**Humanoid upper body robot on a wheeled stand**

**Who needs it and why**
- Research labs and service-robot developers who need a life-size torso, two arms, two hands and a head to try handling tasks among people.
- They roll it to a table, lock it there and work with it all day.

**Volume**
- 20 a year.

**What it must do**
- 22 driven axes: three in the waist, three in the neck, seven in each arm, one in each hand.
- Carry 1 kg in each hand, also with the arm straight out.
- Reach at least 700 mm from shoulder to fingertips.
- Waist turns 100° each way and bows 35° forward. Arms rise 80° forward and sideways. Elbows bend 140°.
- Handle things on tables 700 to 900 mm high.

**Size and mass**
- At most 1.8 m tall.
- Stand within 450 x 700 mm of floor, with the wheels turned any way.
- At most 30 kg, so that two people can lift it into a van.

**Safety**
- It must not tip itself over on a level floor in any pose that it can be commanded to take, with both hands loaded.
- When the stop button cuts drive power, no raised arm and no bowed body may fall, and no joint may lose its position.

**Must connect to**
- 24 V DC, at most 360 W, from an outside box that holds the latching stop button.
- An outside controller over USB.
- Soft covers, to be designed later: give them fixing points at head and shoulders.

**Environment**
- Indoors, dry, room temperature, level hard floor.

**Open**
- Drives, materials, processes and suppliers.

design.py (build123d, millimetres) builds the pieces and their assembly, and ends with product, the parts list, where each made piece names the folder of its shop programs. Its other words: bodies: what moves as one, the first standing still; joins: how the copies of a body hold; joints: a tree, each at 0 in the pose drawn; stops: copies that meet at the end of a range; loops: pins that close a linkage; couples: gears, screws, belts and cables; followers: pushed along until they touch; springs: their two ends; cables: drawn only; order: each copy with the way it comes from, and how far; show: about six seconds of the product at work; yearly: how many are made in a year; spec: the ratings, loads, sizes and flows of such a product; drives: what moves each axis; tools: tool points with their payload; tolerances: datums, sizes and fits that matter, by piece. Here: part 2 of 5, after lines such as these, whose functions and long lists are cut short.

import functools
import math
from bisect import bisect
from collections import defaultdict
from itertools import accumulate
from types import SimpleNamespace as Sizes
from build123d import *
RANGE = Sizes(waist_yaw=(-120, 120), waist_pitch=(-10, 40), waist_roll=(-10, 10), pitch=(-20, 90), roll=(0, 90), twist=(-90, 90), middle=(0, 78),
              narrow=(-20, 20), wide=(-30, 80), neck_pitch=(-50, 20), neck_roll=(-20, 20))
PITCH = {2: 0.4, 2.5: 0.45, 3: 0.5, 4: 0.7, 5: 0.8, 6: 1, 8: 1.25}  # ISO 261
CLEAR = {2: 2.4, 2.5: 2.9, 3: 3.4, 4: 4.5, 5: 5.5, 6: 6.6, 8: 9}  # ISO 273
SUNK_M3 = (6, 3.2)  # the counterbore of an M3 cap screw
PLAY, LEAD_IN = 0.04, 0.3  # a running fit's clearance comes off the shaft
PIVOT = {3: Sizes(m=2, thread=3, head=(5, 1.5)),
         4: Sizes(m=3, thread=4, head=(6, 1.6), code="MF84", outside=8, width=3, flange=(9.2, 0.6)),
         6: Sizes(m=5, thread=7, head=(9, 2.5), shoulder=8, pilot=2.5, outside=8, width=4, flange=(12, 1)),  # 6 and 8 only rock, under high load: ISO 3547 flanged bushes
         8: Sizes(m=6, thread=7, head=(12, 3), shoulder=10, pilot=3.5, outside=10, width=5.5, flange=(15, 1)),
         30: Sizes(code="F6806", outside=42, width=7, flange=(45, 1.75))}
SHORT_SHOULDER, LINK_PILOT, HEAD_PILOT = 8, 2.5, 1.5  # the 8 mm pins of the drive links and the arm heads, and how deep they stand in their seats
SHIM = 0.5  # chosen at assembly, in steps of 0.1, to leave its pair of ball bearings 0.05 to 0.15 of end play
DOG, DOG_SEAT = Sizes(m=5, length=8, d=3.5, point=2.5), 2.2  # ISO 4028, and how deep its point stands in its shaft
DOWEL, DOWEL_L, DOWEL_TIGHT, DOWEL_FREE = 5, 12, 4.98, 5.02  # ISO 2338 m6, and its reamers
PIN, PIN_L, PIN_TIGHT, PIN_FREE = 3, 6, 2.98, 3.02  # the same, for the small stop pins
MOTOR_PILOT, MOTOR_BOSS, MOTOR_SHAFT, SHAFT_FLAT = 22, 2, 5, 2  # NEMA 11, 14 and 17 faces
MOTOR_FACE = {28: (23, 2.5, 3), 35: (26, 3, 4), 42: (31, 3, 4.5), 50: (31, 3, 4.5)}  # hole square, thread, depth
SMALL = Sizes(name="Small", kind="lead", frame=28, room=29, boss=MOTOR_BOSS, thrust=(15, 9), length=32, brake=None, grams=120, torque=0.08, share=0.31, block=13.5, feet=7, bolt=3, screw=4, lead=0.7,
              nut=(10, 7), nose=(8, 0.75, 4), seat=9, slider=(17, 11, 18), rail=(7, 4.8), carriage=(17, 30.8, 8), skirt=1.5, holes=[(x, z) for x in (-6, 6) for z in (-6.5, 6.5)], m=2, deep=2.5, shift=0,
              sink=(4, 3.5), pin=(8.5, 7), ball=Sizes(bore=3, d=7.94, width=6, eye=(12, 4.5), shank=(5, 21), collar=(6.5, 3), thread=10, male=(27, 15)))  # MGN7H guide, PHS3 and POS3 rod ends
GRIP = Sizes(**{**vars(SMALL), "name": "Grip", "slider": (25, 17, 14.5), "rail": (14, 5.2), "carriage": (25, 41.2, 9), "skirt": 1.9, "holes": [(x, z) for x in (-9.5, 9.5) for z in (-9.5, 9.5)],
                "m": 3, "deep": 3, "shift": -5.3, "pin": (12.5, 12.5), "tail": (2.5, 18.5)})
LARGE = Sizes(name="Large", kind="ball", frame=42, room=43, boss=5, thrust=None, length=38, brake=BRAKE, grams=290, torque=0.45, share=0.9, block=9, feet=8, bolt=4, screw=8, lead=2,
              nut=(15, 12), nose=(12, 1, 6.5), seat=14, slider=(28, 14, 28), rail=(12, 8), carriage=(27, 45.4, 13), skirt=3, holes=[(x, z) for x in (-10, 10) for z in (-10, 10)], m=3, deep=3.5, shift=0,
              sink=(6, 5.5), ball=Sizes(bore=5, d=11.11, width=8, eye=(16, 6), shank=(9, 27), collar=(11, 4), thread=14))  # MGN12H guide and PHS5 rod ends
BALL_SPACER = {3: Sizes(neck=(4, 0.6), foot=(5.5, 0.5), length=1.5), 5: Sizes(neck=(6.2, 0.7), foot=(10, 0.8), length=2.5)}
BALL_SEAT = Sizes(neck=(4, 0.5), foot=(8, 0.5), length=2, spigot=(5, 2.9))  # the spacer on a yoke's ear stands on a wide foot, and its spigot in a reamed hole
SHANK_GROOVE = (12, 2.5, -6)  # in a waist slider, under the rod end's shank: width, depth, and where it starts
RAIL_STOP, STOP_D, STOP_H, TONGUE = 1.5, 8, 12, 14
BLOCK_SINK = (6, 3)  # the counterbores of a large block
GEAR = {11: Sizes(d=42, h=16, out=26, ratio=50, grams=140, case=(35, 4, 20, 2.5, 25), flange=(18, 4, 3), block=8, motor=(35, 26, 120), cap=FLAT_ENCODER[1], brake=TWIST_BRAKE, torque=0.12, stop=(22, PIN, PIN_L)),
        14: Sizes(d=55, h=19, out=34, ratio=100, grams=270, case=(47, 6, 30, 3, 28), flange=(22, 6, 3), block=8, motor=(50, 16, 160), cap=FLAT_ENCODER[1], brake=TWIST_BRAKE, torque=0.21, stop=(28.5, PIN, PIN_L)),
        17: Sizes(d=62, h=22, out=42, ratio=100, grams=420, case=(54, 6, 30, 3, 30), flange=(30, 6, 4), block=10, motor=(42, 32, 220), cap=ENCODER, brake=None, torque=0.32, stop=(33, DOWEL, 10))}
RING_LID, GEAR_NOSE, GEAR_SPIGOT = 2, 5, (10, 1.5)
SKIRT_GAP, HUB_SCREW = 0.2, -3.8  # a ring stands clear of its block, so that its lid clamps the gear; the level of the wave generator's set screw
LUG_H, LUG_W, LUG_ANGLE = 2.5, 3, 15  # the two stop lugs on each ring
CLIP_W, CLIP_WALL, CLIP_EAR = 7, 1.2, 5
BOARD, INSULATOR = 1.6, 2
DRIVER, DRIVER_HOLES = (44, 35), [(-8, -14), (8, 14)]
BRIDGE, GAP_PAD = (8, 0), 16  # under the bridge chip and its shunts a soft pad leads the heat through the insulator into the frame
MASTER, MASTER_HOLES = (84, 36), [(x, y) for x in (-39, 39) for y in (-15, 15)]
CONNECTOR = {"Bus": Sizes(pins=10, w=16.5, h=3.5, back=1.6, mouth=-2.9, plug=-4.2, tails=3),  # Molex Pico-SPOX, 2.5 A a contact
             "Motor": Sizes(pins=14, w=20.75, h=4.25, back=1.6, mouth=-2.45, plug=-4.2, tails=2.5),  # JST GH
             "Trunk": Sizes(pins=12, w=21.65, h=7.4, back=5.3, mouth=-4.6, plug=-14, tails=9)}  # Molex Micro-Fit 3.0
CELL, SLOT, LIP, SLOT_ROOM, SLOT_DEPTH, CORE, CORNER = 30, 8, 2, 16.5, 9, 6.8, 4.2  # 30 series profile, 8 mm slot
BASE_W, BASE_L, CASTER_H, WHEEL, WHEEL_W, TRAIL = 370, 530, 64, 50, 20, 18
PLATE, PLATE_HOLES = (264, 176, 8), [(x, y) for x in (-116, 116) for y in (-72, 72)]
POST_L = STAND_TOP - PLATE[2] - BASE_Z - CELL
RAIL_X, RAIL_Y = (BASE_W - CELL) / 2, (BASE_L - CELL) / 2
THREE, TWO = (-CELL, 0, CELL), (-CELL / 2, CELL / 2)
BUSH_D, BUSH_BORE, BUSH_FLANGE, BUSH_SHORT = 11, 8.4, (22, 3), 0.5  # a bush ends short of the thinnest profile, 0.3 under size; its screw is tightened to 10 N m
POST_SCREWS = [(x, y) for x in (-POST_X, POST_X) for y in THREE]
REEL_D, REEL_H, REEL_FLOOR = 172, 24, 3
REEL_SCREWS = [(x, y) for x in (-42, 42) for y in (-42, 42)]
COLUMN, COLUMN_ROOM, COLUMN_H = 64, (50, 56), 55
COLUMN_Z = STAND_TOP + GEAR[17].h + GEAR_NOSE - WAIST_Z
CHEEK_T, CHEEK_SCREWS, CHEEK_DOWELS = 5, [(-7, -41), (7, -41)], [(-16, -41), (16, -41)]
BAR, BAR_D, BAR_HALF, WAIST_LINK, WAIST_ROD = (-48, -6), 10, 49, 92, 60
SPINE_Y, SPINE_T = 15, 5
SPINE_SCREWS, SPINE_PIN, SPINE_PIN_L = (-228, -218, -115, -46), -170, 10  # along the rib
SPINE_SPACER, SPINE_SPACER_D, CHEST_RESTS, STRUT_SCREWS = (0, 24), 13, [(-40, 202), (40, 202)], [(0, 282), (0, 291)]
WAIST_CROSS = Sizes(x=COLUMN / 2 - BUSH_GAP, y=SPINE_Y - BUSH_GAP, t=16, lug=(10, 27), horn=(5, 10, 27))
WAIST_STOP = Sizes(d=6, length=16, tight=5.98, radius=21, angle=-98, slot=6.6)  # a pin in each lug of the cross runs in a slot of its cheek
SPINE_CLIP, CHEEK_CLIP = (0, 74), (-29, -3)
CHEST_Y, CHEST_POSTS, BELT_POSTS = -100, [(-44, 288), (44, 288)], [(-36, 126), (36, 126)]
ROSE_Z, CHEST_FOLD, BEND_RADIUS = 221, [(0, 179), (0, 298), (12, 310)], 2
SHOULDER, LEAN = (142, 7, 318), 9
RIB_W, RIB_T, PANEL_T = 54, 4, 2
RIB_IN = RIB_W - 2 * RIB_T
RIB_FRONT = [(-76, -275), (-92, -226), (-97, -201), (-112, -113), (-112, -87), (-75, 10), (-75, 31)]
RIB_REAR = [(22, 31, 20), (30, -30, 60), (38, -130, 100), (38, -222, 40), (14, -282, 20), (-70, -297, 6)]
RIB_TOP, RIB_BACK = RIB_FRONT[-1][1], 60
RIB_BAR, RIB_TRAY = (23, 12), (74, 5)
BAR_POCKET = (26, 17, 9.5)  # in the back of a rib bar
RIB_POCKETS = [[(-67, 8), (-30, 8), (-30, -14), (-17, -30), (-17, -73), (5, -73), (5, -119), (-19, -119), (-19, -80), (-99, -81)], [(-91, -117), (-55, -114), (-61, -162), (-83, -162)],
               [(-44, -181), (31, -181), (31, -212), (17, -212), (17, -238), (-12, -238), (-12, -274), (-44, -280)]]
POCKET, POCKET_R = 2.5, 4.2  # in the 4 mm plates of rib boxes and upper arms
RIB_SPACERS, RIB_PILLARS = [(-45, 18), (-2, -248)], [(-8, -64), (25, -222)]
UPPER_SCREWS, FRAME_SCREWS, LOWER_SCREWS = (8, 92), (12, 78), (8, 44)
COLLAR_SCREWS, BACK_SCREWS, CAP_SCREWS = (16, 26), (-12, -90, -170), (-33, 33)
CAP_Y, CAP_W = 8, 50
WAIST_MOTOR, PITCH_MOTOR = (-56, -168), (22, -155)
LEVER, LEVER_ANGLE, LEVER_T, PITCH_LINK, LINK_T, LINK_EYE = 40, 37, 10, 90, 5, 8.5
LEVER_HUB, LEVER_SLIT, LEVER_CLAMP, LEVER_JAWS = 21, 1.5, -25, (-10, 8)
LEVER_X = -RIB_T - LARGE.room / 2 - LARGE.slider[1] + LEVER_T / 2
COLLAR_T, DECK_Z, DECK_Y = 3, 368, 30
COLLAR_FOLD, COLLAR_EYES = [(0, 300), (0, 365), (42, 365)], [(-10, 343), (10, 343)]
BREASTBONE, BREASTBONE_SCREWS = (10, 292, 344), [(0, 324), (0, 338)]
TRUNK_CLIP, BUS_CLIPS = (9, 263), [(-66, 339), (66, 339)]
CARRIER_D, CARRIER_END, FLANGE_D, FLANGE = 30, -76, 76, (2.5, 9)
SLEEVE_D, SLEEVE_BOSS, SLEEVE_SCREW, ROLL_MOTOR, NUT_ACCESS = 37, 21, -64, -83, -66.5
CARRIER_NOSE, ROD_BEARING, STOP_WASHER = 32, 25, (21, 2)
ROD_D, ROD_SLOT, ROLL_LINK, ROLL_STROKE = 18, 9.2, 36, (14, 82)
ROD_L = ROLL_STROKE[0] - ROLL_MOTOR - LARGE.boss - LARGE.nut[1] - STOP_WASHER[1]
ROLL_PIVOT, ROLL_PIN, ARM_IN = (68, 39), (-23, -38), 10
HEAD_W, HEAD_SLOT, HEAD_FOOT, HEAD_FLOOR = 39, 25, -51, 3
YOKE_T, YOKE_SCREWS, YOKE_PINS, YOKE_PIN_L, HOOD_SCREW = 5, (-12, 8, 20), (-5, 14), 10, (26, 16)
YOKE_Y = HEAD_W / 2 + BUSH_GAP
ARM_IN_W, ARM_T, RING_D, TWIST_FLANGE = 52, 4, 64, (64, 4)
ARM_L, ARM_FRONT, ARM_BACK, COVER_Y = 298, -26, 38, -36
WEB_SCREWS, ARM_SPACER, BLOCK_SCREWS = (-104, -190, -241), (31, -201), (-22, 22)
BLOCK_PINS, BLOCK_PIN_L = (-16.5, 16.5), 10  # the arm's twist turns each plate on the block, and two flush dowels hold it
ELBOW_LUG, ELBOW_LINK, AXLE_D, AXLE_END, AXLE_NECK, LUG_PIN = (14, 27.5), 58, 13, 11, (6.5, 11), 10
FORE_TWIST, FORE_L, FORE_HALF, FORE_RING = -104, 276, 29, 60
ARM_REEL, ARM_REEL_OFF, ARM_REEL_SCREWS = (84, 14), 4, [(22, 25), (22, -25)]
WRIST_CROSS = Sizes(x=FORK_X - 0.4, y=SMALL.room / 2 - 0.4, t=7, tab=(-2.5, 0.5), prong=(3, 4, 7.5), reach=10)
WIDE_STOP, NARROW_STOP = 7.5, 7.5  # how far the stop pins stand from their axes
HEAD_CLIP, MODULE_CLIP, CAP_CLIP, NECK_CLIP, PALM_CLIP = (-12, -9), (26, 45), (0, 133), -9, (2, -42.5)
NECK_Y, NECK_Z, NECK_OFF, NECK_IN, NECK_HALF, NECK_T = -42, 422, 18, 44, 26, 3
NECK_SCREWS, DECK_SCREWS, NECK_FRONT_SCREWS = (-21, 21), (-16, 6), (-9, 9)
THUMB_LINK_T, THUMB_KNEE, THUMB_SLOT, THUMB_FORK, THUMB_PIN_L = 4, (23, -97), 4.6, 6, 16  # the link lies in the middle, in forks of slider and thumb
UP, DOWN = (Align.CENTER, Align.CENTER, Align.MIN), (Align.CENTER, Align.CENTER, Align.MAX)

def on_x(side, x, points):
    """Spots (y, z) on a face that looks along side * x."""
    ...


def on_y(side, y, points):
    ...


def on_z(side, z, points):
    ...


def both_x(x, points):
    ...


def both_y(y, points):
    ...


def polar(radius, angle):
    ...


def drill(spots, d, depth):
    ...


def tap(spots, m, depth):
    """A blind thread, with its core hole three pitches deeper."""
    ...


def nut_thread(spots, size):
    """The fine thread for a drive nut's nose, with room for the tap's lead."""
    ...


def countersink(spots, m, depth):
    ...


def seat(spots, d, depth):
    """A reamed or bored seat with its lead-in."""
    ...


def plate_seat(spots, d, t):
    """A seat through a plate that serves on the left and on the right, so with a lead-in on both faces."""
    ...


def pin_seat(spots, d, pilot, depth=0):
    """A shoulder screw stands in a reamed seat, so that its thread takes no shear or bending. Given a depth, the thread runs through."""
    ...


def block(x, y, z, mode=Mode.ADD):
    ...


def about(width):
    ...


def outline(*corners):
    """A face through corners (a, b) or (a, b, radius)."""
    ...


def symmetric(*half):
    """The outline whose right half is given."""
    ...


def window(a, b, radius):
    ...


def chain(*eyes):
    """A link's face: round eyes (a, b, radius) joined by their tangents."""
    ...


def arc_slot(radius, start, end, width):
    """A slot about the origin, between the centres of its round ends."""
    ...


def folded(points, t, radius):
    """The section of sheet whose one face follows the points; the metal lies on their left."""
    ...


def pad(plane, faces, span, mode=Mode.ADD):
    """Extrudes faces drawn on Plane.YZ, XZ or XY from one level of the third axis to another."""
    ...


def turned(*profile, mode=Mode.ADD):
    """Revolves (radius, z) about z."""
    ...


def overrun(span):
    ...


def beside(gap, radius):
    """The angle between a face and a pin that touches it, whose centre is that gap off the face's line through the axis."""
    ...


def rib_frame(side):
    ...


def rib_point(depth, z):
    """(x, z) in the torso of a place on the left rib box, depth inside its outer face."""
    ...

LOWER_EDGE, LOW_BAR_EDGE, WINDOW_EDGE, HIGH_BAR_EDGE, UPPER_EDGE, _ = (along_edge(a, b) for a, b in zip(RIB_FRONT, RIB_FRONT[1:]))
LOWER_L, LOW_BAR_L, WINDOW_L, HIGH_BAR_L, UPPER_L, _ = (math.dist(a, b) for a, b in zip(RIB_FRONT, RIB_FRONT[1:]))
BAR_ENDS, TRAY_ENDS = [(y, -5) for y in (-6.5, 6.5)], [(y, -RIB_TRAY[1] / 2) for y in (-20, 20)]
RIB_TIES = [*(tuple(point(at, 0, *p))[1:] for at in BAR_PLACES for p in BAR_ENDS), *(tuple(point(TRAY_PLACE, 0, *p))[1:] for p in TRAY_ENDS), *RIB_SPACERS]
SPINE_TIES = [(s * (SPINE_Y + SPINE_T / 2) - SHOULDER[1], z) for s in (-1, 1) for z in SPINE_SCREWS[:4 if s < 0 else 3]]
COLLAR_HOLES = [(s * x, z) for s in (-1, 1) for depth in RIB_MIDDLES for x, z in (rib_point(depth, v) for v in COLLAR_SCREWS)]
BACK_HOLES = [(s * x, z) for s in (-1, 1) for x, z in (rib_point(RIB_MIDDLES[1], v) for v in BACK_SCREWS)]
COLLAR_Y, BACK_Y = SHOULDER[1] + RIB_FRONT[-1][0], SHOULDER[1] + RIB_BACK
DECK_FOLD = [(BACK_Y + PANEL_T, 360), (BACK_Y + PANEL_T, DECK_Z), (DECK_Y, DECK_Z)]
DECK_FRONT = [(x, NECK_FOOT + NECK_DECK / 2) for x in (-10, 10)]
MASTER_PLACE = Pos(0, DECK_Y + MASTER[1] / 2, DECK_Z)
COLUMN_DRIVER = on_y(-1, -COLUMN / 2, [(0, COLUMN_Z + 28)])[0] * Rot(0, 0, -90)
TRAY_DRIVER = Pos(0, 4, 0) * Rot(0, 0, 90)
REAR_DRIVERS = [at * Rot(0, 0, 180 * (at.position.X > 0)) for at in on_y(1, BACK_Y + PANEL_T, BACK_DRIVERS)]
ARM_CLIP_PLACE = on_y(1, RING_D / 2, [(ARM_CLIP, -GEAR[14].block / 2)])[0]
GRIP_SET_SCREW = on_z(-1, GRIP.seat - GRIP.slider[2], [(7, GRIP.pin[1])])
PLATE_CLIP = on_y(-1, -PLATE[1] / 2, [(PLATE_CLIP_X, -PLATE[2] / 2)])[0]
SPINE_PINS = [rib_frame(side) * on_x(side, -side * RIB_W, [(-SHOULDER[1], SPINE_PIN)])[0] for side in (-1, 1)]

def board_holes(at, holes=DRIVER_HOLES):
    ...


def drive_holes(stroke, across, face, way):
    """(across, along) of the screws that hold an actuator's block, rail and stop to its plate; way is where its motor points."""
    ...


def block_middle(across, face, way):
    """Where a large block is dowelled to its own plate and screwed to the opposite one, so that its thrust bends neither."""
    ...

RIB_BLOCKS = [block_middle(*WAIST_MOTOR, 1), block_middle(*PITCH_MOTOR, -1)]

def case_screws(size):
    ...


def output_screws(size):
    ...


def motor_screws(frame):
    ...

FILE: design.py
def make_caster_stem():
    with BuildPart() as part:
        turned((0, -6), (15, -6), (17, -3), (12, 0), (4, 0), (4, 8), (0, 8))
    return part.part


def make_caster_fork():  # one piece with its axle and its brake pedal, which locks wheel and swivel
    axle = (TRAIL, WHEEL / 2 - CASTER_H)
    with BuildPart() as part:
        turned((0, -11), (19, -11), (19, -8), (17, -6.1), (0, -6.1))
        for side in (-1, 1):
            pad(Plane.YZ, outline((-14, -10), (14, -10), (axle[0] + 9, axle[1] - 8, 6), (axle[0] - 8, axle[1] - 8, 6)), (side * (WHEEL_W / 2 + 0.3), side * (WHEEL_W / 2 + 2.5)))
        with Locations((0, *axle)):
            Cylinder(3, WHEEL_W + 9, rotation=(0, 90, 0))
        pad(Plane.YZ, outline((12, -8), (34, -8), (48, -16), (47, -18), (33, -11), (12, -11)), about(16))
    return part.part


def make_caster_wheel():
    with BuildPart() as part:
        turned((3.05, -WHEEL_W / 2), (WHEEL / 2, -WHEEL_W / 2, 5), (WHEEL / 2, WHEEL_W / 2, 5), (3.05, WHEEL_W / 2))
    return part.part


def make_slot_nut(m):
    """It lies behind the lips of an 8 mm slot that runs along x; z = 0 is the profile's face."""
    with BuildPart() as part:
        pad(Plane.YZ, symmetric((3.9, -0.4), (3.9, -LIP), (7.8, -LIP), (7.8, -4), (4.6, -7.4)), about(16))
        Hole(m / 2)
    return part.part


def make_connector(kind):  # one piece with its keyed, latched plug
    """A surface-mount header; the mouth looks to -y."""
    c = CONNECTOR[kind]
    with BuildPart() as part:
        block(about(c.w), (c.mouth, c.back), (0, c.h))
        block(about(c.w - 3), (c.plug, c.mouth), (0.6, c.h - 0.8))
        block(about(c.w / 3), (c.plug, c.mouth), (c.h - 0.8, c.h))
        block(about(c.w - 4.2), (c.back, c.tails), (0, 0.3))
    return part.part


def make_ready_button():
    with BuildPart() as part:
        block(about(6.6), about(6), (0, 3.5))
        turned((0, 3.5), (1.7, 3.5), (1.7, 8), (6, 8), (6, 13, 2), (0, 13))
    return part.part


def make_supply_inlet():
    """A flanged box with the supply's socket; the trunk's gland stands out along y."""
    with BuildPart() as part:
        pad(Plane.XY, window(about(26), (-7, 40), 3), (0, 3))
        pad(Plane.XY, window(about(26), (8, 40), 3), (3, 24))
        with Locations(on_y(1, 40, [(0, 13)])):
            Cylinder(7.5, 12, align=UP)
        drill(on_x(1, 13, [(24, 13)]), 16, 10)
        drill(on_z(1, 3, [(0, 0)]), CLEAR[4], 3)
    return part.part


def make_cable_clamp(d):
    """A P-clip: its screw is the z axis and its cable runs along y."""
    centre = d / 2 + CLIP_EAR, d / 2 + CLIP_WALL
    with BuildPart() as part:
        block((-4, centre[0]), about(CLIP_W), (0, 2 * CLIP_WALL))
        with Locations(on_y(1, 0, [centre])):
            Cylinder(centre[1] - 0.05, CLIP_W)
            Cylinder(d / 2, CLIP_W, mode=Mode.SUBTRACT)
        drill(on_z(1, 2 * CLIP_WALL, [(0, 0)]), CLEAR[3], 2 * CLIP_WALL)
    return part.part


def make_cable_clip():
    with BuildPart() as part:
        pad(Plane.XZ, folded([(-14, 0), (16, 0), (16, 13), (4, 13)], 1.5, 3), about(10))
        drill(on_z(1, 1.5, [(0, 0)]), CLEAR[4], 1.5)
    return part.part


# ================================================================ stand
def slotted(columns, rows):
    """The section of a 30 series profile of so many cells."""
    xs, ys = ([(k - (n - 1) / 2) * CELL for k in range(n)] for n in (columns, rows))
    half, web = CELL / 2, 1.1
    floor = half - SLOT_DEPTH
    slot = symmetric((SLOT / 2, half + 1), (SLOT / 2, half - LIP), (SLOT_ROOM / 2, half - LIP), (SLOT_ROOM / 2, SLOT_ROOM / 2 + web), (floor - web, floor))
    room = outline((floor - web, floor), (half - LIP - web, half - LIP), (half - LIP, half - LIP), (half - LIP, half + LIP), (half - LIP - web, half + LIP), (floor - web, CELL - floor),
                   (web - floor, CELL - floor), (LIP + web - half, half + LIP), (LIP - half, half + LIP), (LIP - half, half - LIP), (LIP + web - half, half - LIP), (web - floor, floor))
    with BuildSketch() as sketch:
        RectangleRounded(columns * CELL, rows * CELL, 2)
        with GridLocations(columns * CELL - 6.8, rows * CELL - 6.8, 2, 2):
            Circle(CORNER / 2, mode=Mode.SUBTRACT)
        for x in xs:
            for y in ys:
                for angle, outside in ((0, y == ys[-1]), (90, x == xs[0]), (180, y == ys[0]), (270, x == xs[-1])):
                    if outside or angle in (0, 270):
                        add(Pos(x, y) * Rot(0, 0, angle) * (slot if outside else room), mode=Mode.SUBTRACT)
                with Locations((x, y)):
                    Circle(CORE / 2, mode=Mode.SUBTRACT)
    return sketch.sketch.faces()[0], [(x, y) for x in xs for y in ys]


def profile(columns, rows, length, tapped):
    face, cores = slotted(columns, rows)
    pad(Plane.XY, face, about(length))
    if tapped:
        drill(on_z(1, length / 2, cores) + on_z(-1, -length / 2, cores), 8, 24)


def make_post():
    with BuildPart() as part:
        profile(1, 3, POST_L, True)
    return part.part


def make_side_rail():
    with BuildPart() as part:
        profile(1, 2, BASE_L - 2 * CELL, True)
        drill(on_x(1, CELL / 2, [(y, z) for y in TWO for z in THREE]), BUSH_D, CELL)
    return part.part


def make_end_rail():
    with BuildPart() as part:
        profile(1, 2, BASE_W, False)
        drill(on_x(1, CELL / 2, [(y, z) for y in TWO for z in (-RAIL_X, RAIL_X)]), BUSH_D, CELL)
    return part.part


def make_cross_member():
    with BuildPart() as part:
        profile(3, 2, BASE_W - 2 * CELL, True)
        drill(on_y(1, CELL, [(y, x) for x, y in POST_SCREWS]), BUSH_D, 2 * CELL)
    return part.part


def bush(through):
    """It guides a screw through a hollow profile, whose face is z = 0; its flange bridges the slot and presses the profile on its mate."""
    r, (d, t), length = BUSH_D / 2 - 0.05, BUSH_FLANGE, through - BUSH_SHORT
    with BuildPart() as part:
        turned((BUSH_BORE / 2, -length), (r - LEAD_IN, -length), (r, LEAD_IN - length), (r, 0), (d / 2, 0), (d / 2, t), (BUSH_BORE / 2, t))
    return part.part


def make_rail_bush():
    return bush(CELL)


def make_post_bush():
    return bush(2 * CELL)


def make_stand_plate():
    w, d, t = PLATE
    with BuildPart() as part:
        pad(Plane.XY, window(about(w), about(d), 14), (-t, 0))
        pad(Plane.XY, [window((s * 102, s * 120), about(104), 8) for s in (-1, 1)], (-t, 0), Mode.SUBTRACT)
        pad(Plane.XY, [window(about(68), (s * 39, s * 76), 10) for s in (-1, 1)], (-t, 0), Mode.SUBTRACT)  # under the reel
        countersink(on_z(1, 0, POST_SCREWS), 8, t)
        drill(on_z(1, 0, PLATE_HOLES), CLEAR[6], t)
        drill(on_z(1, 0, output_screws(17)), CLEAR[4], t)
        seat(on_z(1, 0, [(0, 0)]), GEAR_SPIGOT[0], t)
        drill(on_z(1, 0, REEL_SCREWS), 4, t)
        drill(on_z(1, 0, [(0, GEAR[17].stop[0])]), DOWEL_TIGHT, t)
        tap([PLATE_CLIP], 3, 6.5)
    return part.part


def make_waist_reel():
    r = REEL_D / 2
    with BuildPart() as part:
        turned((40, 0), (43, 0), (43, 6), (r - 4, 6), (r - 4, 0), (r, 0), (r, REEL_H, 1), (r - 4, REEL_H, 1), (r - 4, 12), (r - 7, 9), (40, 9))
        with Locations(*REEL_SCREWS):
            Cylinder(7, 6, align=UP)
        drill(on_z(1, 9, REEL_SCREWS), CLEAR[4], 9)
        drill(on_z(1, 9, REEL_SCREWS), 9, 9 - REEL_FLOOR)
        with PolarLocations(0, 6, 10):
            with Locations((r - 2, 0, 15)):
                Box(12, 52, 9, mode=Mode.SUBTRACT)
        pad(Plane.XY, [Rot(0, 0, a) * window((52, 70), about(24), 6) for a in (0, 90, 180, 270)], (0, 9), Mode.SUBTRACT)
    return part.part


# ================================================================ rotary drives: z = 0 is the gear's seat, the output points up
def gear_seat(size, half, through=True):
    """The holes of a block between a motor and its gear. From its side, that far from the axis, a key reaches the wave generator's set screw."""
    g = GEAR[size]
    plate_seat(on_z(1, 0, [(0, 0)]), MOTOR_PILOT, g.block)
    drill(on_x(1, half, [(0, HUB_SCREW)]), CLEAR[3], half)
    drill(on_z(1, 0, motor_screws(g.motor[0])), CLEAR[3], g.block)
    drill(on_z(1, 0, motor_screws(g.motor[0])), *SUNK_M3)
    if through:
        drill(on_z(1, 0, case_screws(size)), g.case[3], g.block)
    else:
        tap(on_z(1, 0, case_screws(size)), g.case[3], 7)


def gear_room(size, span):
    """The inside of a ring, and the lugs on its lid. The output's stop pin stands at +y in the middle of its range."""
    g = GEAR[size]
    top, (r, d, _) = g.h + RING_LID, g.stop
    seat(on_z(-1, SKIRT_GAP, [(0, 0)]), g.d + 0.1, g.h - SKIRT_GAP)
    drill(on_z(-1, 0, [(0, 0)]), g.out + 2, top)
    drill(on_z(1, top, case_screws(size)), CLEAR[g.case[3]], RING_LID)
    for end, way in zip(overrun(span), (-1, 1)):
        near = 90 + end + way * beside(d / 2, r)
        far = near + way * LUG_ANGLE
        pad(Plane.XY, outline(polar(r - LUG_W / 2, near), polar(r + LUG_W / 2 - 0.1, near), polar(r + LUG_W / 2 - 0.1, far), polar(r - LUG_W / 2, far)), (top, top + LUG_H))


def gear_ring(size, d, span, hollow=0):
    top = GEAR[size].h + RING_LID
    with BuildPart() as part:
        turned((0, SKIRT_GAP), (d / 2, SKIRT_GAP), (d / 2, top - 0.5), (d / 2 - 0.5, top), (0, top))
        gear_room(size, span)
        if hollow:
            drill(on_z(-1, 0, [(0, 0)]), d - 5, hollow)
    return part.part


def make_waist_ring():
    return gear_ring(17, 70, RANGE.waist_yaw, 17)


def make_arm_ring():
    return gear_ring(14, RING_D, RANGE.twist, 14)


def make_forearm_ring():
    return gear_ring(11, FORE_RING, RANGE.twist, 13)


def make_neck_ring():
    with BuildPart() as part:
        pad(Plane.XY, window(about(NECK_IN + 2 * NECK_T), about(2 * NECK_HALF), 3), (SKIRT_GAP, GEAR[11].h + RING_LID))
        gear_room(11, RANGE.twist)
    return part.part


def make_arm_block():
    t = GEAR[14].block
    with BuildPart() as part:
        pad(Plane.XY, symmetric((ARM_IN_W / 2, ARM_FRONT), (ARM_IN_W / 2, 26), (16, 32), (0, 32)), (-t, 0))
        pad(Plane.XY, symmetric((19, COVER_Y + 2), (ARM_IN_W / 2, ARM_FRONT)), (-t, 0))
        gear_seat(14, ARM_IN_W / 2)
        tap(both_x(ARM_IN_W / 2, [(y, -t / 2) for y in BLOCK_SCREWS]), 4, 7.5)
        drill(both_x(ARM_IN_W / 2, [(y, -t / 2) for y in BLOCK_PINS]), PIN_TIGHT, BLOCK_PIN_L - ARM_T)
        tap([ARM_CLIP_PLACE], 3, 6.5)
    return part.part


def make_forearm_block():
    t = GEAR[11].block
    with BuildPart() as part:
        block(about(ARM_IN_W), about(2 * FORE_HALF), (-t, 0))
        gear_seat(11, ARM_IN_W / 2)
        tap(both_x(ARM_IN_W / 2, [(y, -t / 2) for y in (-19, 19)]), 3, 7)
        drill(on_z(1, 0, [(s * x, y) for s in (-1, 1) for x, y in ARM_REEL_SCREWS]), 2.5, t)
    return part.part


def make_neck_block():
    t = GEAR[11].block
    with BuildPart() as part:
        block(about(NECK_IN), about(2 * NECK_HALF), (-t, 0))
        gear_seat(11, NECK_IN / 2)
        tap(on_y(1, NECK_HALF, [(NECK_CLIP, -t / 2)]), 3, 4.5)
        tap(both_x(NECK_IN / 2, [(y, -t / 2) for y in NECK_SCREWS]), 3, 6)
        tap(on_y(-1, -NECK_HALF, [(x, -t / 2) for x in NECK_FRONT_SCREWS]), 3, 6)
    return part.part


def make_waist_column():
    """It stands on the gear, so its z points down."""
    with BuildPart() as part:
        pad(Plane.XY, window(about(COLUMN), about(COLUMN), 4), (-COLUMN_H, 0))
        pad(Plane.XY, window(*map(about, COLUMN_ROOM), 6.5), (-COLUMN_H, -GEAR[17].block), Mode.SUBTRACT)
        gear_seat(17, COLUMN / 2, through=False)
        drill(both_x(COLUMN / 2, [(y, COLUMN_Z - z) for y, z in CHEEK_SCREWS]), 4, (COLUMN - COLUMN_ROOM[0]) / 2)
        drill(both_x(COLUMN / 2, [(y, COLUMN_Z - z) for y, z in CHEEK_DOWELS]), DOWEL_TIGHT, DOWEL_L - CHEEK_T)
        drill(board_holes((Pos(0, 0, COLUMN_Z) * Rot(0, 180, 0)).inverse() * COLUMN_DRIVER), 2, (COLUMN - COLUMN_ROOM[1]) / 2)
    return part.part


# ================================================================ screw actuators: z = 0 is the motor's face, the plate lies at -y
def motor_block(size, span=0):
    """A large block reaches the opposite plate, that far from its own, by a tongue that leaves room for cables."""
    side, half = size.frame / 2, size.room / 2
    feet = [(k * size.feet, -size.block / 2) for k in (-1, 1)]
    with BuildPart() as part:
        tongue = [(TONGUE / 2, half, 3.2), (TONGUE / 2, span - half)] if span else []
        pad(Plane.XY, symmetric((side, -half, 1), (side, half, 5 if span == ARM_IN_W else 1), *tongue), (-size.block, 0))
        seat(on_z(1, 0, [(0, 0)]), MOTOR_PILOT, size.boss + 0.5)
        drill(on_z(1, 0, [(0, 0)]), (size.thrust or size.nut)[0] + 1, size.block)
        drill(on_z(1, 0, motor_screws(size.frame)), CLEAR[MOTOR_FACE[size.frame][1]], size.block)
        if span:
            drill(on_z(-1, -size.block, motor_screws(size.frame)), *BLOCK_SINK)
            tap(on_y(-1, -half, feet) + on_y(1, span - half, [block_middle(0, 0, 1)]), size.bolt, 7.5)
            drill(on_y(-1, -half, [block_middle(0, 0, 1)]), DOWEL_TIGHT, DOWEL_L - RIB_T)
        else:
            tap(both_y(half, feet), size.bolt, 6)
    return part.part


def make_small_block():
    return motor_block(SMALL)


def make_rib_block():
    return motor_block(LARGE, RIB_IN)


def make_elbow_block():
    return motor_block(LARGE, ARM_IN_W)


def make_guide_stop():
    with BuildPart() as part:
        Cylinder(STOP_D / 2, STOP_H, align=UP)
        chamfer(part.edges().filter_by(GeomType.CIRCLE), LEAD_IN)
        Hole(LARGE.bolt / 2)
    return part.part


def slider(size, ball=False):
    """Its pin is at z = 0."""
    w, top, length = size.slider
    foot = size.carriage[2] - size.room / 2
    with BuildPart() as part:
        block(about(w), (foot, top), (size.seat - length, size.seat))
        drill(on_z(1, size.seat, [(0, 0)]), size.screw + 1, length)
        nut_thread(on_z(1, size.seat, [(0, 0)]), size)
        drill(on_y(1, top, size.holes), CLEAR[size.m], top - foot)
        drill(on_y(1, top, size.holes), *size.sink)
        if size is SMALL:
            drill(on_x(1, w / 2, [(size.pin[1], 0)]), size.ball.bore, w)
        elif ball:
            drill(on_y(1, top, [(0, 0)]), size.ball.bore, top)
            pad(Plane.XZ, window(about(SHANK_GROOVE[0]), (-length, SHANK_GROOVE[2]), 3.2), (top - SHANK_GROOVE[1], top), Mode.SUBTRACT)
        else:
            pin_seat(on_y(1, top, [(0, 0)]), 8, LINK_PILOT, top)
    return part.part


def make_small_slider():
    return slider(SMALL)


def grip_screws():
    """The two screws through the grip slider's tower, and the two in its tail."""
    holes, foot = [(x, z + GRIP.shift) for x, z in GRIP.holes], GRIP.carriage[2] - GRIP.room / 2
    return on_y(1, GRIP.slider[1], [h for h in holes if h[1] > 0]), on_y(1, foot + GRIP.tail[0], [h for h in holes if h[1] < 0])


def make_grip_slider():
    """Its pin is at z = 0, and passes through the thumb's link in the slot."""
    (w, top, length), foot = GRIP.slider, GRIP.carriage[2] - GRIP.room / 2
    with BuildPart() as part:
        block(about(w), (foot, top), (GRIP.seat - length, GRIP.seat))
        block(about(w), (foot, foot + GRIP.tail[0]), (-GRIP.tail[1], 0))
        block(about(THUMB_SLOT), (GRIP.pin[1] - 5, top), about(2 * length), Mode.SUBTRACT)
        drill(on_z(1, GRIP.seat, [(0, 0)]), GRIP.screw + 1, length)
        nut_thread(on_z(1, GRIP.seat, [(0, 0)]), GRIP)
        drill(sum(grip_screws(), []), CLEAR[GRIP.m], top - foot)
        drill(on_x(1, w / 2, [(GRIP.pin[1], 0)]), 4, w)
        drill(GRIP_SET_SCREW, 3, length - GRIP.seat)
    return part.part


def make_large_slider():
    return slider(LARGE)


def make_waist_slider():
    return slider(LARGE, ball=True)


def necked(m, s, spigot=None):
    """z = 0 is its foot; its neck bears on a rod end's ball."""
    bore = m / 2 + 0.05
    base = [(bore, -spigot[1]), (spigot[0] / 2 - 0.2, -spigot[1]), (spigot[0] / 2 + 0.01, LEAD_IN - spigot[1]), (spigot[0] / 2 + 0.01, 0)] if spigot else [(bore, 0)]
    with BuildPart() as part:
        turned(*base, (s.foot[0] / 2, 0), (s.foot[0] / 2, s.foot[1]), (s.neck[0] / 2, s.length - s.neck[1]), (s.neck[0] / 2, s.length), (bore, s.length))
    return part.part


def make_ball_spacer(m):
    return necked(m, BALL_SPACER[m])


def make_ball_seat():
    return necked(SMALL.ball.bore, BALL_SEAT, BALL_SEAT.spigot)


def drive_link(length, pin):
    """Each eye takes a plain bearing with a 1 mm wall."""
    with BuildPart() as part:
        pad(Plane.YZ, chain((0, 0, LINK_EYE), (0, 16, 4), (0, length - 16, 4), (0, length, max(LINK_EYE, pin / 2 + 4))), about(LINK_T))
        for z, d in ((0, 8), (length, pin)):
            seat(on_x(1, LINK_T / 2, [(0, z)]), d + 2, LINK_T)
    return part.part


def make_pitch_link():
    return drive_link(PITCH_LINK, 8)


def make_elbow_link():
    return drive_link(ELBOW_LINK, LUG_PIN)


def spacer(d, length, m, depth):
    with BuildPart() as part:
        Cylinder(d / 2, length)
        chamfer(part.edges().filter_by(GeomType.CIRCLE), LEAD_IN)
        tap(on_z(1, length / 2, [(0, 0)]) + on_z(-1, -length / 2, [(0, 0)]), m, depth)
    return part.part


def board(size, holes, t):
    with BuildPart() as part:
        pad(Plane.XY, window(about(size[0]), about(size[1]), 2), (0, t))
        drill(on_z(1, t, holes), 2.2, t)
    return part.part


def make_driver_board():
    return board(DRIVER, DRIVER_HOLES, BOARD)


def make_driver_insulator():
    with BuildPart() as part:
        add(board(DRIVER, DRIVER_HOLES, INSULATOR))
        pad(Plane.XY, Pos(*BRIDGE) * window(about(GAP_PAD + 0.4), about(GAP_PAD + 0.4), 0.3), (0, INSULATOR), Mode.SUBTRACT)
    return part.part


def make_master_board():
    return board(MASTER, MASTER_HOLES, BOARD)


def make_master_insulator():
    return board(MASTER, MASTER_HOLES, INSULATOR)


# ================================================================ waist and torso
def make_waist_cheek():
    with BuildPart() as part:
        pad(Plane.YZ, outline((-22, -48, 3), (22, -48, 3), (22, -12, 20), (12, 14, 12), (-14, 14, 12), (-24, 3, 10), (BAR[0] - 10, BAR[1] + 10, 9), (BAR[0] - 10, BAR[1] - 10, 9), (-22, -20, 6)), about(CHEEK_T))
        plate_seat(on_x(1, CHEEK_T / 2, [(0, 0)]), PIVOT[8].outside, CHEEK_T)
        plate_seat(on_x(1, CHEEK_T / 2, [BAR]), BAR_D + 0.02, CHEEK_T)
        drill(on_x(1, CHEEK_T / 2, CHEEK_SCREWS), CLEAR[4], CHEEK_T)
        drill(on_x(1, CHEEK_T / 2, CHEEK_DOWELS), DOWEL_FREE, CHEEK_T)
        drill(on_y(-1, BAR[0] - 10, [(0, BAR[1])]), 3, 10)
        drill(on_x(1, CHEEK_T / 2, [CHEEK_CLIP]), 3, CHEEK_T)
        s = WAIST_STOP
        ends = [s.angle + end - way * beside((s.slot - s.d) / 2, s.radius) for end, way in zip(overrun(RANGE.waist_pitch), (-1, 1))]
        pad(Plane.YZ, arc_slot(s.radius, *ends, s.slot), about(CHEEK_T), Mode.SUBTRACT)
    return part.part


def make_waist_bar():
    return spacer(BAR_D, 2 * BAR_HALF, 5, 14)


def make_waist_cross():
    """Its lugs hold the pins that end the pitch, and the spine's spacer ends the roll between its horns."""
    c, s = WAIST_CROSS, WAIST_STOP
    r, lug = c.t / 2, c.x - c.lug[0]
    horn = polar(SPINE_SPACER[1], 90 - overrun(RANGE.waist_roll)[1])[0] + SPINE_SPACER_D / 2
    with BuildPart() as part:
        pad(Plane.XZ, symmetric((lug, -r, 3.2), (lug, -c.lug[1], 2), (c.x, -c.lug[1], 2), (c.x, r), (horn + c.horn[1], r, 3.2), (horn + c.horn[0], c.horn[2], 2), (horn, c.horn[2], 1), (horn, r, 3.2)), about(c.t))
        Cylinder(r - 0.5, 2 * c.y, rotation=(90, 0, 0))
        pin_seat(both_x(c.x, [(0, 0)]), 8, PIVOT[8].pilot)
        pin_seat(both_y(c.y, [(0, 0)]), 8, PIVOT[8].pilot, c.y)
        drill(both_x(c.x, [polar(s.radius, s.angle)]), s.tight, c.lug[0])
    return part.part


def make_wrist_cross():
    """The tabs under its long arms end the wide swing on the yoke's pins; the prongs on its front arm end the narrow swing on the front plate's pin."""
    c, m = WRIST_CROSS, PIVOT[4].m
    r, front = c.t / 2, c.prong[1] - c.y
    prong = polar(NARROW_STOP, 90 - overrun(RANGE.narrow)[1])[0] + PIN / 2
    with BuildPart() as part:
        pad(Plane.XY, symmetric((prong + c.prong[0], -c.y), (prong + c.prong[0], front), (r, front, 3.2), (r, -r, 3.2), (c.x, -r), (c.x, r), (r, r, 3.2), (r, c.y)), about(c.t))
        for side in (-1, 1):
            block((side * (c.x - 4), side * c.x), c.tab, (-c.reach, -r))
            block((side * prong, side * (prong + c.prong[0])), (-c.y, front), (r, c.prong[2]))
        tap(both_x(c.x, [(0, 0)]) + both_y(c.y, [(0, 0)]), m, PIVOT[4].thread + 2 * PITCH[m])
    return part.part

def make_spine_plate():
    low, high = rib_point(RIB_W, SPINE_SCREWS[0] - 8), rib_point(RIB_W, SPINE_SCREWS[-1] + 15)
    with BuildPart() as part:
        pad(Plane.XZ, symmetric((12, -12, 11.5), (12, 62, 12), low, high), about(SPINE_T))
        pad(Plane.XZ, [symmetric((47, 132, 6), (57, 196, 6)), symmetric((58, 208, 6), (69, 277, 6)), symmetric((0, 82, 5), (32, 119, 5))], about(SPINE_T), Mode.SUBTRACT)
        plate_seat(on_y(1, SPINE_T / 2, [(0, 0)]), PIVOT[8].outside, SPINE_T)
        drill(on_y(1, SPINE_T / 2, CHEST_POSTS + CHEST_RESTS + BELT_POSTS), 4, SPINE_T)
        drill(on_y(1, SPINE_T / 2, [*STRUT_SCREWS, SPINE_CLIP]), 3, SPINE_T)
        drill(on_y(1, SPINE_T / 2, [SPINE_SPACER]), 8, SPINE_T)
        drill(SPINE_PINS, PIN_TIGHT, SPINE_PIN_L - RIB_T)
        for side in (-1, 1):
            tap([rib_frame(side) * spot for spot in on_x(side, -side * RIB_W, [(-SHOULDER[1], z) for z in SPINE_SCREWS])], 3, 7)
    return part.part


def make_spine_spacer():
    """Two fitted screws hold it, since it is the stop of the waist's roll."""
    with BuildPart() as part:
        Cylinder(SPINE_SPACER_D / 2, 2 * SPINE_Y)
        chamfer(part.edges().filter_by(GeomType.CIRCLE), LEAD_IN)
        pin_seat(on_z(1, SPINE_Y, [(0, 0)]) + on_z(-1, -SPINE_Y, [(0, 0)]), 8, PIVOT[8].shoulder - SPINE_T + 0.5, SPINE_Y)
    return part.part


def rib_edges():
    """What both rib plates have: the bearing seat, the pillars' seats, the ties, and the threads in their edges."""
    plate_seat(on_x(1, RIB_T / 2, RIB_PILLARS), DOWEL_FREE, RIB_T)
    plate_seat(on_x(1, RIB_T / 2, [(0, 0)]), PIVOT[30].outside, RIB_T)
    drill(on_x(1, RIB_T / 2, RIB_TIES), CLEAR[3], RIB_T)
    tap([UPPER_EDGE * Pos(0, y, 0) for y in UPPER_SCREWS] + [LOWER_EDGE * Pos(0, y, 0) for y in LOWER_SCREWS], 2.5, 5)
    tap(on_y(-1, RIB_FRONT[-1][0], [(0, z) for z in COLLAR_SCREWS]), 2.5, 6.5)


def pockets(outlines, face):
    """In the face of a plate that lies at that x."""
    pad(Plane.YZ, [outline(*[(*corner, POCKET_R) for corner in corners]) for corners in outlines], (face, face - math.copysign(POCKET, face)), Mode.SUBTRACT)


@functools.cache
def make_left_outer_rib():
    with BuildPart() as part:
        pad(Plane.YZ, outline(*RIB_FRONT, *RIB_REAR), about(RIB_T))
        pad(Plane.YZ, [outline((-94, -88, 2), (-28, -86, 2), (-28, -104, 2), (-88, -110, 2)), *chain((SPINE_TIES[0][0], SPINE_SCREWS[1], 4), (-26, -256, 10))], about(RIB_T), Mode.SUBTRACT)
        drill(on_x(1, RIB_T / 2, [(-27, -148)]), 52, RIB_T)
        drill(on_x(1, RIB_T / 2, SPINE_TIES), 7, RIB_T)  # for the key
        drill(on_x(1, RIB_T / 2, [(-73, -126), (-52, -44)]), 10, RIB_T)
        rib_edges()
        drill(on_x(1, RIB_T / 2, sum(drive_holes("Waist", *WAIST_MOTOR, 1) + drive_holes("Pitch", *PITCH_MOTOR, -1), [])), CLEAR[LARGE.bolt], RIB_T)
        plate_seat(on_x(1, RIB_T / 2, RIB_BLOCKS), DOWEL_FREE, RIB_T)
        tap([WINDOW_EDGE * Pos(0, y, 0) for y in FRAME_SCREWS], 2.5, 5)
        pockets(RIB_POCKETS, -RIB_T / 2)
    return part.part


def make_right_outer_rib():
    with BuildPart() as part:
        add(mirror(make_left_outer_rib(), Plane.YZ, mode=Mode.PRIVATE))
    return part.part


def make_inner_rib():
    slot = WAIST_MOTOR[0]
    with BuildPart() as part:
        pad(Plane.YZ, outline(*RIB_FRONT, (RIB_BACK, RIB_TOP, 12), (RIB_BACK, -196, 20), (24, -256, 10), (slot + 19, -256, 4), (slot + 12, -191, 10), (slot - 12, -191, 10), (slot - 12, RIB_FRONT[0][1], 2)), about(RIB_T))
        pad(Plane.YZ, [outline((-96, -98, 6), (-64, 0, 6), (-34, -2, 6), (-36, -158, 6), (-87, -158, 6)), window((20, 50), (-140, -28), 8), window((20, 50), (-200, -166), 8), window((-17, 3), (-226, -78), 8), window((30, 50), (-18, 18), 8),
                       window((-86, -76), (-202, -182), 4)], about(RIB_T), Mode.SUBTRACT)
        rib_edges()
        drill(on_x(1, RIB_T / 2, SPINE_TIES), CLEAR[3], RIB_T)
        drill(on_x(1, RIB_T / 2, RIB_BLOCKS), CLEAR[LARGE.bolt], RIB_T)
        plate_seat(on_x(1, RIB_T / 2, [(SPINE_TIES[0][0], SPINE_PIN)]), PIN_FREE, RIB_T)
        tap(on_y(1, RIB_BACK, [(0, z) for z in BACK_SCREWS]) + on_z(1, RIB_TOP, [(0, CAP_Y + y) for y in CAP_SCREWS]), 2.5, 7)
    return part.part


def make_rib_bar():
    h, t = RIB_BAR
    with BuildPart() as part:
        pad(Plane.YZ, symmetric((h / 2 - 1, PANEL_T - t), (h / 2, PANEL_T, 2)), about(RIB_IN))
        pad(Plane.XY, window(about(BAR_POCKET[0]), about(BAR_POCKET[1]), POCKET_R), (PANEL_T - t, PANEL_T - t + BAR_POCKET[2]), Mode.SUBTRACT)
        tap(both_x(RIB_IN / 2, BAR_ENDS), 3, 7)
    return part.part


def make_rib_tray():
    with BuildPart() as part:
        block(about(RIB_IN), about(RIB_TRAY[0]), (-RIB_TRAY[1], 0))
        pad(Plane.XY, [window(about(24), (-45, -22), 4), window(about(16), (28, 45), 4)], (-RIB_TRAY[1], 0), Mode.SUBTRACT)
        tap(both_x(RIB_IN / 2, TRAY_ENDS), 3, 7)
        drill(board_holes(TRAY_DRIVER), 2, RIB_TRAY[1])
    return part.part


def make_rib_spacer():
    return spacer(8, RIB_IN, 3, 7)


def make_rib_pillar():
    """Its spigots line up the two ribs, and so the shoulder's bearings."""
    r, half, tip = (DOWEL_FREE - PLAY) / 2, RIB_IN / 2, RIB_W / 2 - 0.2
    with BuildPart() as part:
        turned((0, -tip), (r - LEAD_IN, -tip), (r, LEAD_IN - tip), (r, -half), (4, -half), (4, half), (r, half), (r, tip - LEAD_IN), (r - LEAD_IN, tip), (0, tip))
    return part.part


def panel_holes(ys, sides=(-1, 1)):
    return [(s * (RIB_W - RIB_T) / 2, y) for s in sides for y in ys]


def louvred(length, rows, screws):
    with BuildPart() as part:
        pad(Plane.XY, window(about(RIB_W + 3), (1, length - 2), 2), (0, PANEL_T))
        pad(Plane.XY, [window((x - 2.25, x + 2.25), row, 2.2) for x in (-15, -5, 5, 15) for row in rows], (0, PANEL_T), Mode.SUBTRACT)
        drill(on_z(1, PANEL_T, panel_holes(screws)), CLEAR[2.5], PANEL_T)
    return part.part


def make_upper_panel():
    return louvred(UPPER_L, [(6, 44), (50, 90)], UPPER_SCREWS)


def make_lower_panel():
    return louvred(LOWER_L, [(7, 44)], LOWER_SCREWS)


def make_window_frame():
    edge = RIB_W / 2 + 1.5
    with BuildPart() as part:
        pad(Plane.XY, outline((edge - 10, 2, 1), (edge, 2, 1), (edge, WINDOW_L - 1, 1), (-edge, WINDOW_L - 1, 1), (-edge, WINDOW_L - 5, 1), (edge - 10, WINDOW_L - 5, 2)), (0, PANEL_T))
        drill(on_z(1, PANEL_T, panel_holes(FRAME_SCREWS, (1,))), CLEAR[2.5], PANEL_T)
    return part.part


def make_collar():
    """Two straps are folded back from it, towards the roll motors."""
    with BuildPart() as part:
        pad(Plane.YZ, folded(COLLAR_FOLD, COLLAR_T, COLLAR_T), about(320))
        pad(Plane.XZ, symmetric((20, 313, 30), (*rib_point(RIB_W + 3, 11), 6), (*rib_point(-1.5, 11), 2), (*rib_point(-1.5, 31), 3), (*rib_point(RIB_W, 31), 12), (58, 346, 2), (58, 370), (40, 370), (40, 338, 3), (24, 336, 3), (24, 359, 3)),
            (-COLLAR_T, COLLAR_FOLD[-1][0]), Mode.INTERSECT)
        drill(on_y(1, 0, COLLAR_HOLES), CLEAR[2.5], COLLAR_T)
        drill(on_y(1, 0, DECK_FRONT + BREASTBONE_SCREWS), CLEAR[3], COLLAR_T)
        drill(on_y(1, 0, COLLAR_EYES), CLEAR[4], COLLAR_T)
    return part.part


def make_breastbone():
    """It hangs from the collar, and closes the gap behind the chest plate's lip."""
    with BuildPart() as part:
        pad(Plane.XZ, window(about(BREASTBONE[0]), BREASTBONE[1:], 2), (0, COLLAR_T))
        drill(on_y(1, COLLAR_T, BREASTBONE_SCREWS), 3, COLLAR_T)
    return part.part


def make_chest_plate():
    with BuildPart() as part:
        pad(Plane.YZ, folded(CHEST_FOLD, PANEL_T, BEND_RADIUS), about(102))
        pad(Plane.XZ, [outline((s * 46, 178), (s * 52, 178), (s * 52, 290), (s * 51, 290)) for s in (-1, 1)], (-PANEL_T, 0), Mode.SUBTRACT)
        rose = [Rot(0, 0, 36 * k + 18) * window((30, 38), about(8), 1.5) for k in range(10)]
        with BuildSketch(mode=Mode.PRIVATE) as rings:
            Circle(23)
            Circle(17, mode=Mode.SUBTRACT)
            with PolarLocations(20, 3, 90):
                Rectangle(10, 5, mode=Mode.SUBTRACT)
            Circle(10)
        pad(Plane.XZ, [Pos(0, ROSE_Z) * f for f in rose + list(rings.sketch.faces())], (-PANEL_T, 0), Mode.SUBTRACT)
        drill(on_y(1, 0, CHEST_POSTS), CLEAR[3], PANEL_T)
    return part.part


def make_belt_plate():
    with BuildPart() as part:
        pad(Plane.XZ, symmetric((43, 118, 3), (44, 156, 2), (58, 156, 2), (60, 173, 2)), (-PANEL_T, 0))
        drill(on_y(1, 0, BELT_POSTS), CLEAR[3], PANEL_T)
    return part.part


def make_chest_post():
    length = -CHEST_Y - SPINE_Y - SPINE_T
    with BuildPart() as part:
        turned((0, -6), (1.5, -6), (2, -5.5), (2, -1.2), (1.5, -1.2), (1.5, 0), (4, 0), (4, length - LEAD_IN), (4 - LEAD_IN, length), (0, length))
        tap(on_z(1, length, [(0, 0)]), 3, 7)
    return part.part


def make_back_plate():
    low, high = rib_point(RIB_W - 10, BACK_SCREWS[-1] - 8), rib_point(RIB_W - 10, 20)
    with BuildPart() as part:
        pad(Plane.XZ, symmetric((*low, 4), (*high, 6), (46, 350, 4), (46, 360)), (BACK_Y, BACK_Y + PANEL_T))
        pad(Plane.YZ, folded(DECK_FOLD, PANEL_T, BEND_RADIUS), about(92))
        pad(Plane.XZ, [symmetric((44, 166, 8), (50, 210, 8)), symmetric((52, 222, 8), (58, 256, 8)), window(about(50), (270, 338), 8)], (BACK_Y, BACK_Y + PANEL_T), Mode.SUBTRACT)
        drill(on_y(1, BACK_Y + PANEL_T, BACK_HOLES), CLEAR[2.5], PANEL_T)
        drill(on_y(1, BACK_Y + PANEL_T, [TRUNK_CLIP, *BUS_CLIPS]), CLEAR[3], PANEL_T)
        drill([hole for at in REAR_DRIVERS for hole in board_holes(at)] + board_holes(MASTER_PLACE, MASTER_HOLES), 2, PANEL_T)
    return part.part


def make_rib_cap():
    with BuildPart() as part:
        pad(Plane.YZ, symmetric((38, 0), (38, 2.5), (28, 2.5, 1), (21, 15, 8)), about(CAP_W))
        pad(Plane.XZ, symmetric((CAP_W / 2, 0), (CAP_W / 2, 8, 6), (CAP_W / 2 - 7, 16)), about(80), Mode.INTERSECT)
        pad(Plane.YZ, symmetric((26, 0), (19.5, 13, 6)), about(32), Mode.SUBTRACT)
        pad(Plane.YZ, symmetric((22, 0), (19, 8, 3)), about(CAP_W), Mode.SUBTRACT)
        eyes = [Vector(*polar(LEVER, LEVER_ANGLE - pitch)) - Vector(CAP_Y, RIB_TOP) for pitch in (RANGE.pitch[0] - 2, 5)]
        pad(Plane.YZ, chain(*[(eye.X, eye.Y, LINK_EYE + 1.2) for eye in eyes]), about(CAP_W), Mode.SUBTRACT)  # room for the pitch lever
        drill(on_z(1, 2.5, [(0, y) for y in CAP_SCREWS]), CLEAR[2.5], 2.5)
    return part.part


# ================================================================ shoulder: x is the pitch axis, outward
def make_shoulder_carrier():
    """Turned about z, which is the pitch axis; x is up. The step in its bore stops the roll rod's washer."""
    r, lip, bore, room, stop = CARRIER_D / 2, PIVOT[30].flange[1], ROD_D / 2 + 0.25, STOP_WASHER[0] / 2 + 0.25, ROLL_STROKE[1] - ROD_L
    with BuildPart() as part:
        turned((room, CARRIER_END), (r - 0.5, CARRIER_END), (r, CARRIER_END + 0.5), (r, lip), (r + 1.5, lip), (r + 1.5, FLANGE[0]), (FLANGE_D / 2, FLANGE[0]), (FLANGE_D / 2, FLANGE[1]), (13, FLANGE[1]),
               (13, CARRIER_NOSE - 0.5), (12.5, CARRIER_NOSE), (bore, CARRIER_NOSE), (bore, stop), (room, stop))
        seat(on_z(1, CARRIER_NOSE, [(0, 0)]), ROD_D + 2, ROD_BEARING)
        countersink(on_z(-1, FLANGE[0], [(z, s * (YOKE_Y + YOKE_T / 2)) for s in (-1, 1) for z in YOKE_SCREWS]), 3, FLANGE[1] - FLANGE[0])
        drill(on_z(1, FLANGE[1], [(z, s * (YOKE_Y + YOKE_T / 2)) for s in (-1, 1) for z in YOKE_PINS]), PIN_FREE, FLANGE[1] - FLANGE[0])
        drill(on_z(1, FLANGE[1], [(-26.5, -9), (-26.5, 9), (26.5, -9), (26.5, 9)]), 13, FLANGE[1] - FLANGE[0])
        drill(on_x(1, r, [(0, LEVER_X)]) + both_y(r, [(0, SLEEVE_SCREW)]), DOG.d, DOG_SEAT)
        drill(on_x(1, r, [(0, NUT_ACCESS)]), 6.5, r)
    return part.part


def make_roll_sleeve():
    """z = 0 is the motor's face, and z points to the shoulder. Through its top a pin holds the ball nut while the rod is screwed on."""
    top = -RIB_W - PIVOT[30].flange[1] - SHIM - ROLL_MOTOR
    with BuildPart() as part:
        pad(Plane.XY, symmetric((17, -21), (21, -17), (21, 17), (17, 21)), (0, 5))
        pad(Plane.XY, chain((0, 7 - SLEEVE_BOSS, 7), (0, 0, SLEEVE_D / 2), (0, SLEEVE_BOSS - 7, 7)), (0, top - 1))
        Cylinder(CARRIER_D / 2 + 1.5, top, align=UP)
        seat(on_z(1, top, [(0, 0)]), CARRIER_D + 0.02, top - (CARRIER_END - ROLL_MOTOR) + 0.5)
        seat(on_z(-1, 0, [(0, 0)]), MOTOR_PILOT, top)
        drill(on_z(1, 5, motor_screws(42)), CLEAR[3], 5)
        drill(both_y(SLEEVE_BOSS, [(0, SLEEVE_SCREW - ROLL_MOTOR)]), DOG.m, SLEEVE_BOSS)
        drill(on_x(1, SLEEVE_D / 2, [(0, NUT_ACCESS - ROLL_MOTOR)]), 6.5, SLEEVE_D / 2)
    return part.part


def make_stop_washer():
    d, t = STOP_WASHER
    with BuildPart() as part:
        Cylinder(d / 2, t, align=UP)
        Hole(LARGE.nose[0] / 2 + 0.1)
    return part.part


def make_roll_rod():
    """z = 0 is the link's pin. The link keeps it from turning."""
    r, foot = (ROD_D - PLAY) / 2, -ROD_L
    with BuildPart() as part:
        turned((0, foot), (r - 0.5, foot), (r, foot + 0.5), (r, 5.5), (r - 0.5, 6), (0, 6))
        drill(on_z(-1, foot, [(0, 0)]), LARGE.screw + 1, ROD_L - 7)
        nut_thread(on_z(-1, foot, [(0, 0)]), LARGE)
        block(about(ROD_D), about(ROD_SLOT), (-8, 6), Mode.SUBTRACT)
        drill(on_y(1, r, [(0, 0)]), DOWEL_TIGHT, ROD_D)
    return part.part


def make_roll_link():
    """z runs from the rod's pin to the arm head's."""
    half, eye = HEAD_SLOT / 2 - 0.3, ROD_SLOT / 2 - 0.1
    with BuildPart() as part:
        pad(Plane.XZ, symmetric((eye, -5), (eye, ROLL_LINK - 5, 3.2), (half, ROLL_LINK - 5), (half, ROLL_LINK + 5)), about(10))
        drill(on_x(1, eye, [(0, 0)]), DOWEL + PLAY, 2 * eye)
        pin_seat(both_x(half, [(0, ROLL_LINK)]), 6, PIVOT[6].pilot, half)
    return part.part


def make_pitch_lever():
    """A dog-point screw clocks it on the carrier, and its slit hub clamps it there; both screws are driven from above."""
    end, (low, high) = polar(LEVER, LEVER_ANGLE), LEVER_JAWS
    with BuildPart() as part:
        pad(Plane.YZ, [Face(Wire.make_circle(LEVER_HUB)), *chain((0, 0, 15), (*end, 8)), window((LEVER_CLAMP - 5, 0), LEVER_JAWS, 1)], about(LEVER_T))
        fillet([e for e in part.edges().filter_by(Axis.X) if e.is_interior], 2.6)
        drill(on_x(1, LEVER_T / 2, [(0, 0)]), CARRIER_D + 0.04, LEVER_T)
        block(about(LEVER_T), (LEVER_CLAMP - 5, 0), about(LEVER_SLIT), Mode.SUBTRACT)
        pin_seat(on_x(1, LEVER_T / 2, [end]) + on_x(-1, -LEVER_T / 2, [end]), 8, LINK_PILOT, LEVER_T)
        drill(on_z(1, LEVER_HUB, [(0, 0)]), DOG.m, LEVER_HUB)
        drill(on_z(1, high, [(0, LEVER_CLAMP)]), CLEAR[5], high)
        drill(on_z(-1, low, [(0, LEVER_CLAMP)]), 5, -low)
    return part.part


def yoke_outline(grow=0):
    pivot, eye, knee, crown = Vector(ROLL_PIVOT), 10 + grow, Vector(34 + grow, 12 - grow), Vector(40, 42 + grow)
    nose = [pivot + eye * (corner - pivot).normalized().rotate(Axis.Z, side * (90 - beside(eye, (corner - pivot).length))) for side, corner in ((1, knee), (-1, crown))]
    return [outline((FLANGE[1] - grow, -19 - grow), (18 + grow, -19 - grow), (knee.X, knee.Y, 20), *((p.X, p.Y) for p in nose), (crown.X, crown.Y, 30), (FLANGE[1] - grow, 27 + grow)),
            Pos(pivot) * Face(Wire.make_circle(eye))]


def make_yoke_cheek():
    """Its foot is milled with the bush's seat, and two dowels set it on the carrier, so that both bushes stand on one axis."""
    with BuildPart() as part:
        pad(Plane.XZ, yoke_outline(), about(YOKE_T))
        plate_seat(on_y(1, YOKE_T / 2, [ROLL_PIVOT]), PIVOT[8].outside, YOKE_T)
        drill(on_y(1, YOKE_T / 2, [HOOD_SCREW]), 3, YOKE_T)
        tap(on_x(-1, FLANGE[1], [(0, z) for z in YOKE_SCREWS]), 3, 6.5)
        seat(on_x(-1, FLANGE[1], [(0, z) for z in YOKE_PINS]), PIN_TIGHT, YOKE_PIN_L / 2 + 1)
        drill(on_x(-1, FLANGE[1], [(0, z) for z in YOKE_PINS]), PIN - 0.2, YOKE_PIN_L / 2 + 2)
    return part.part
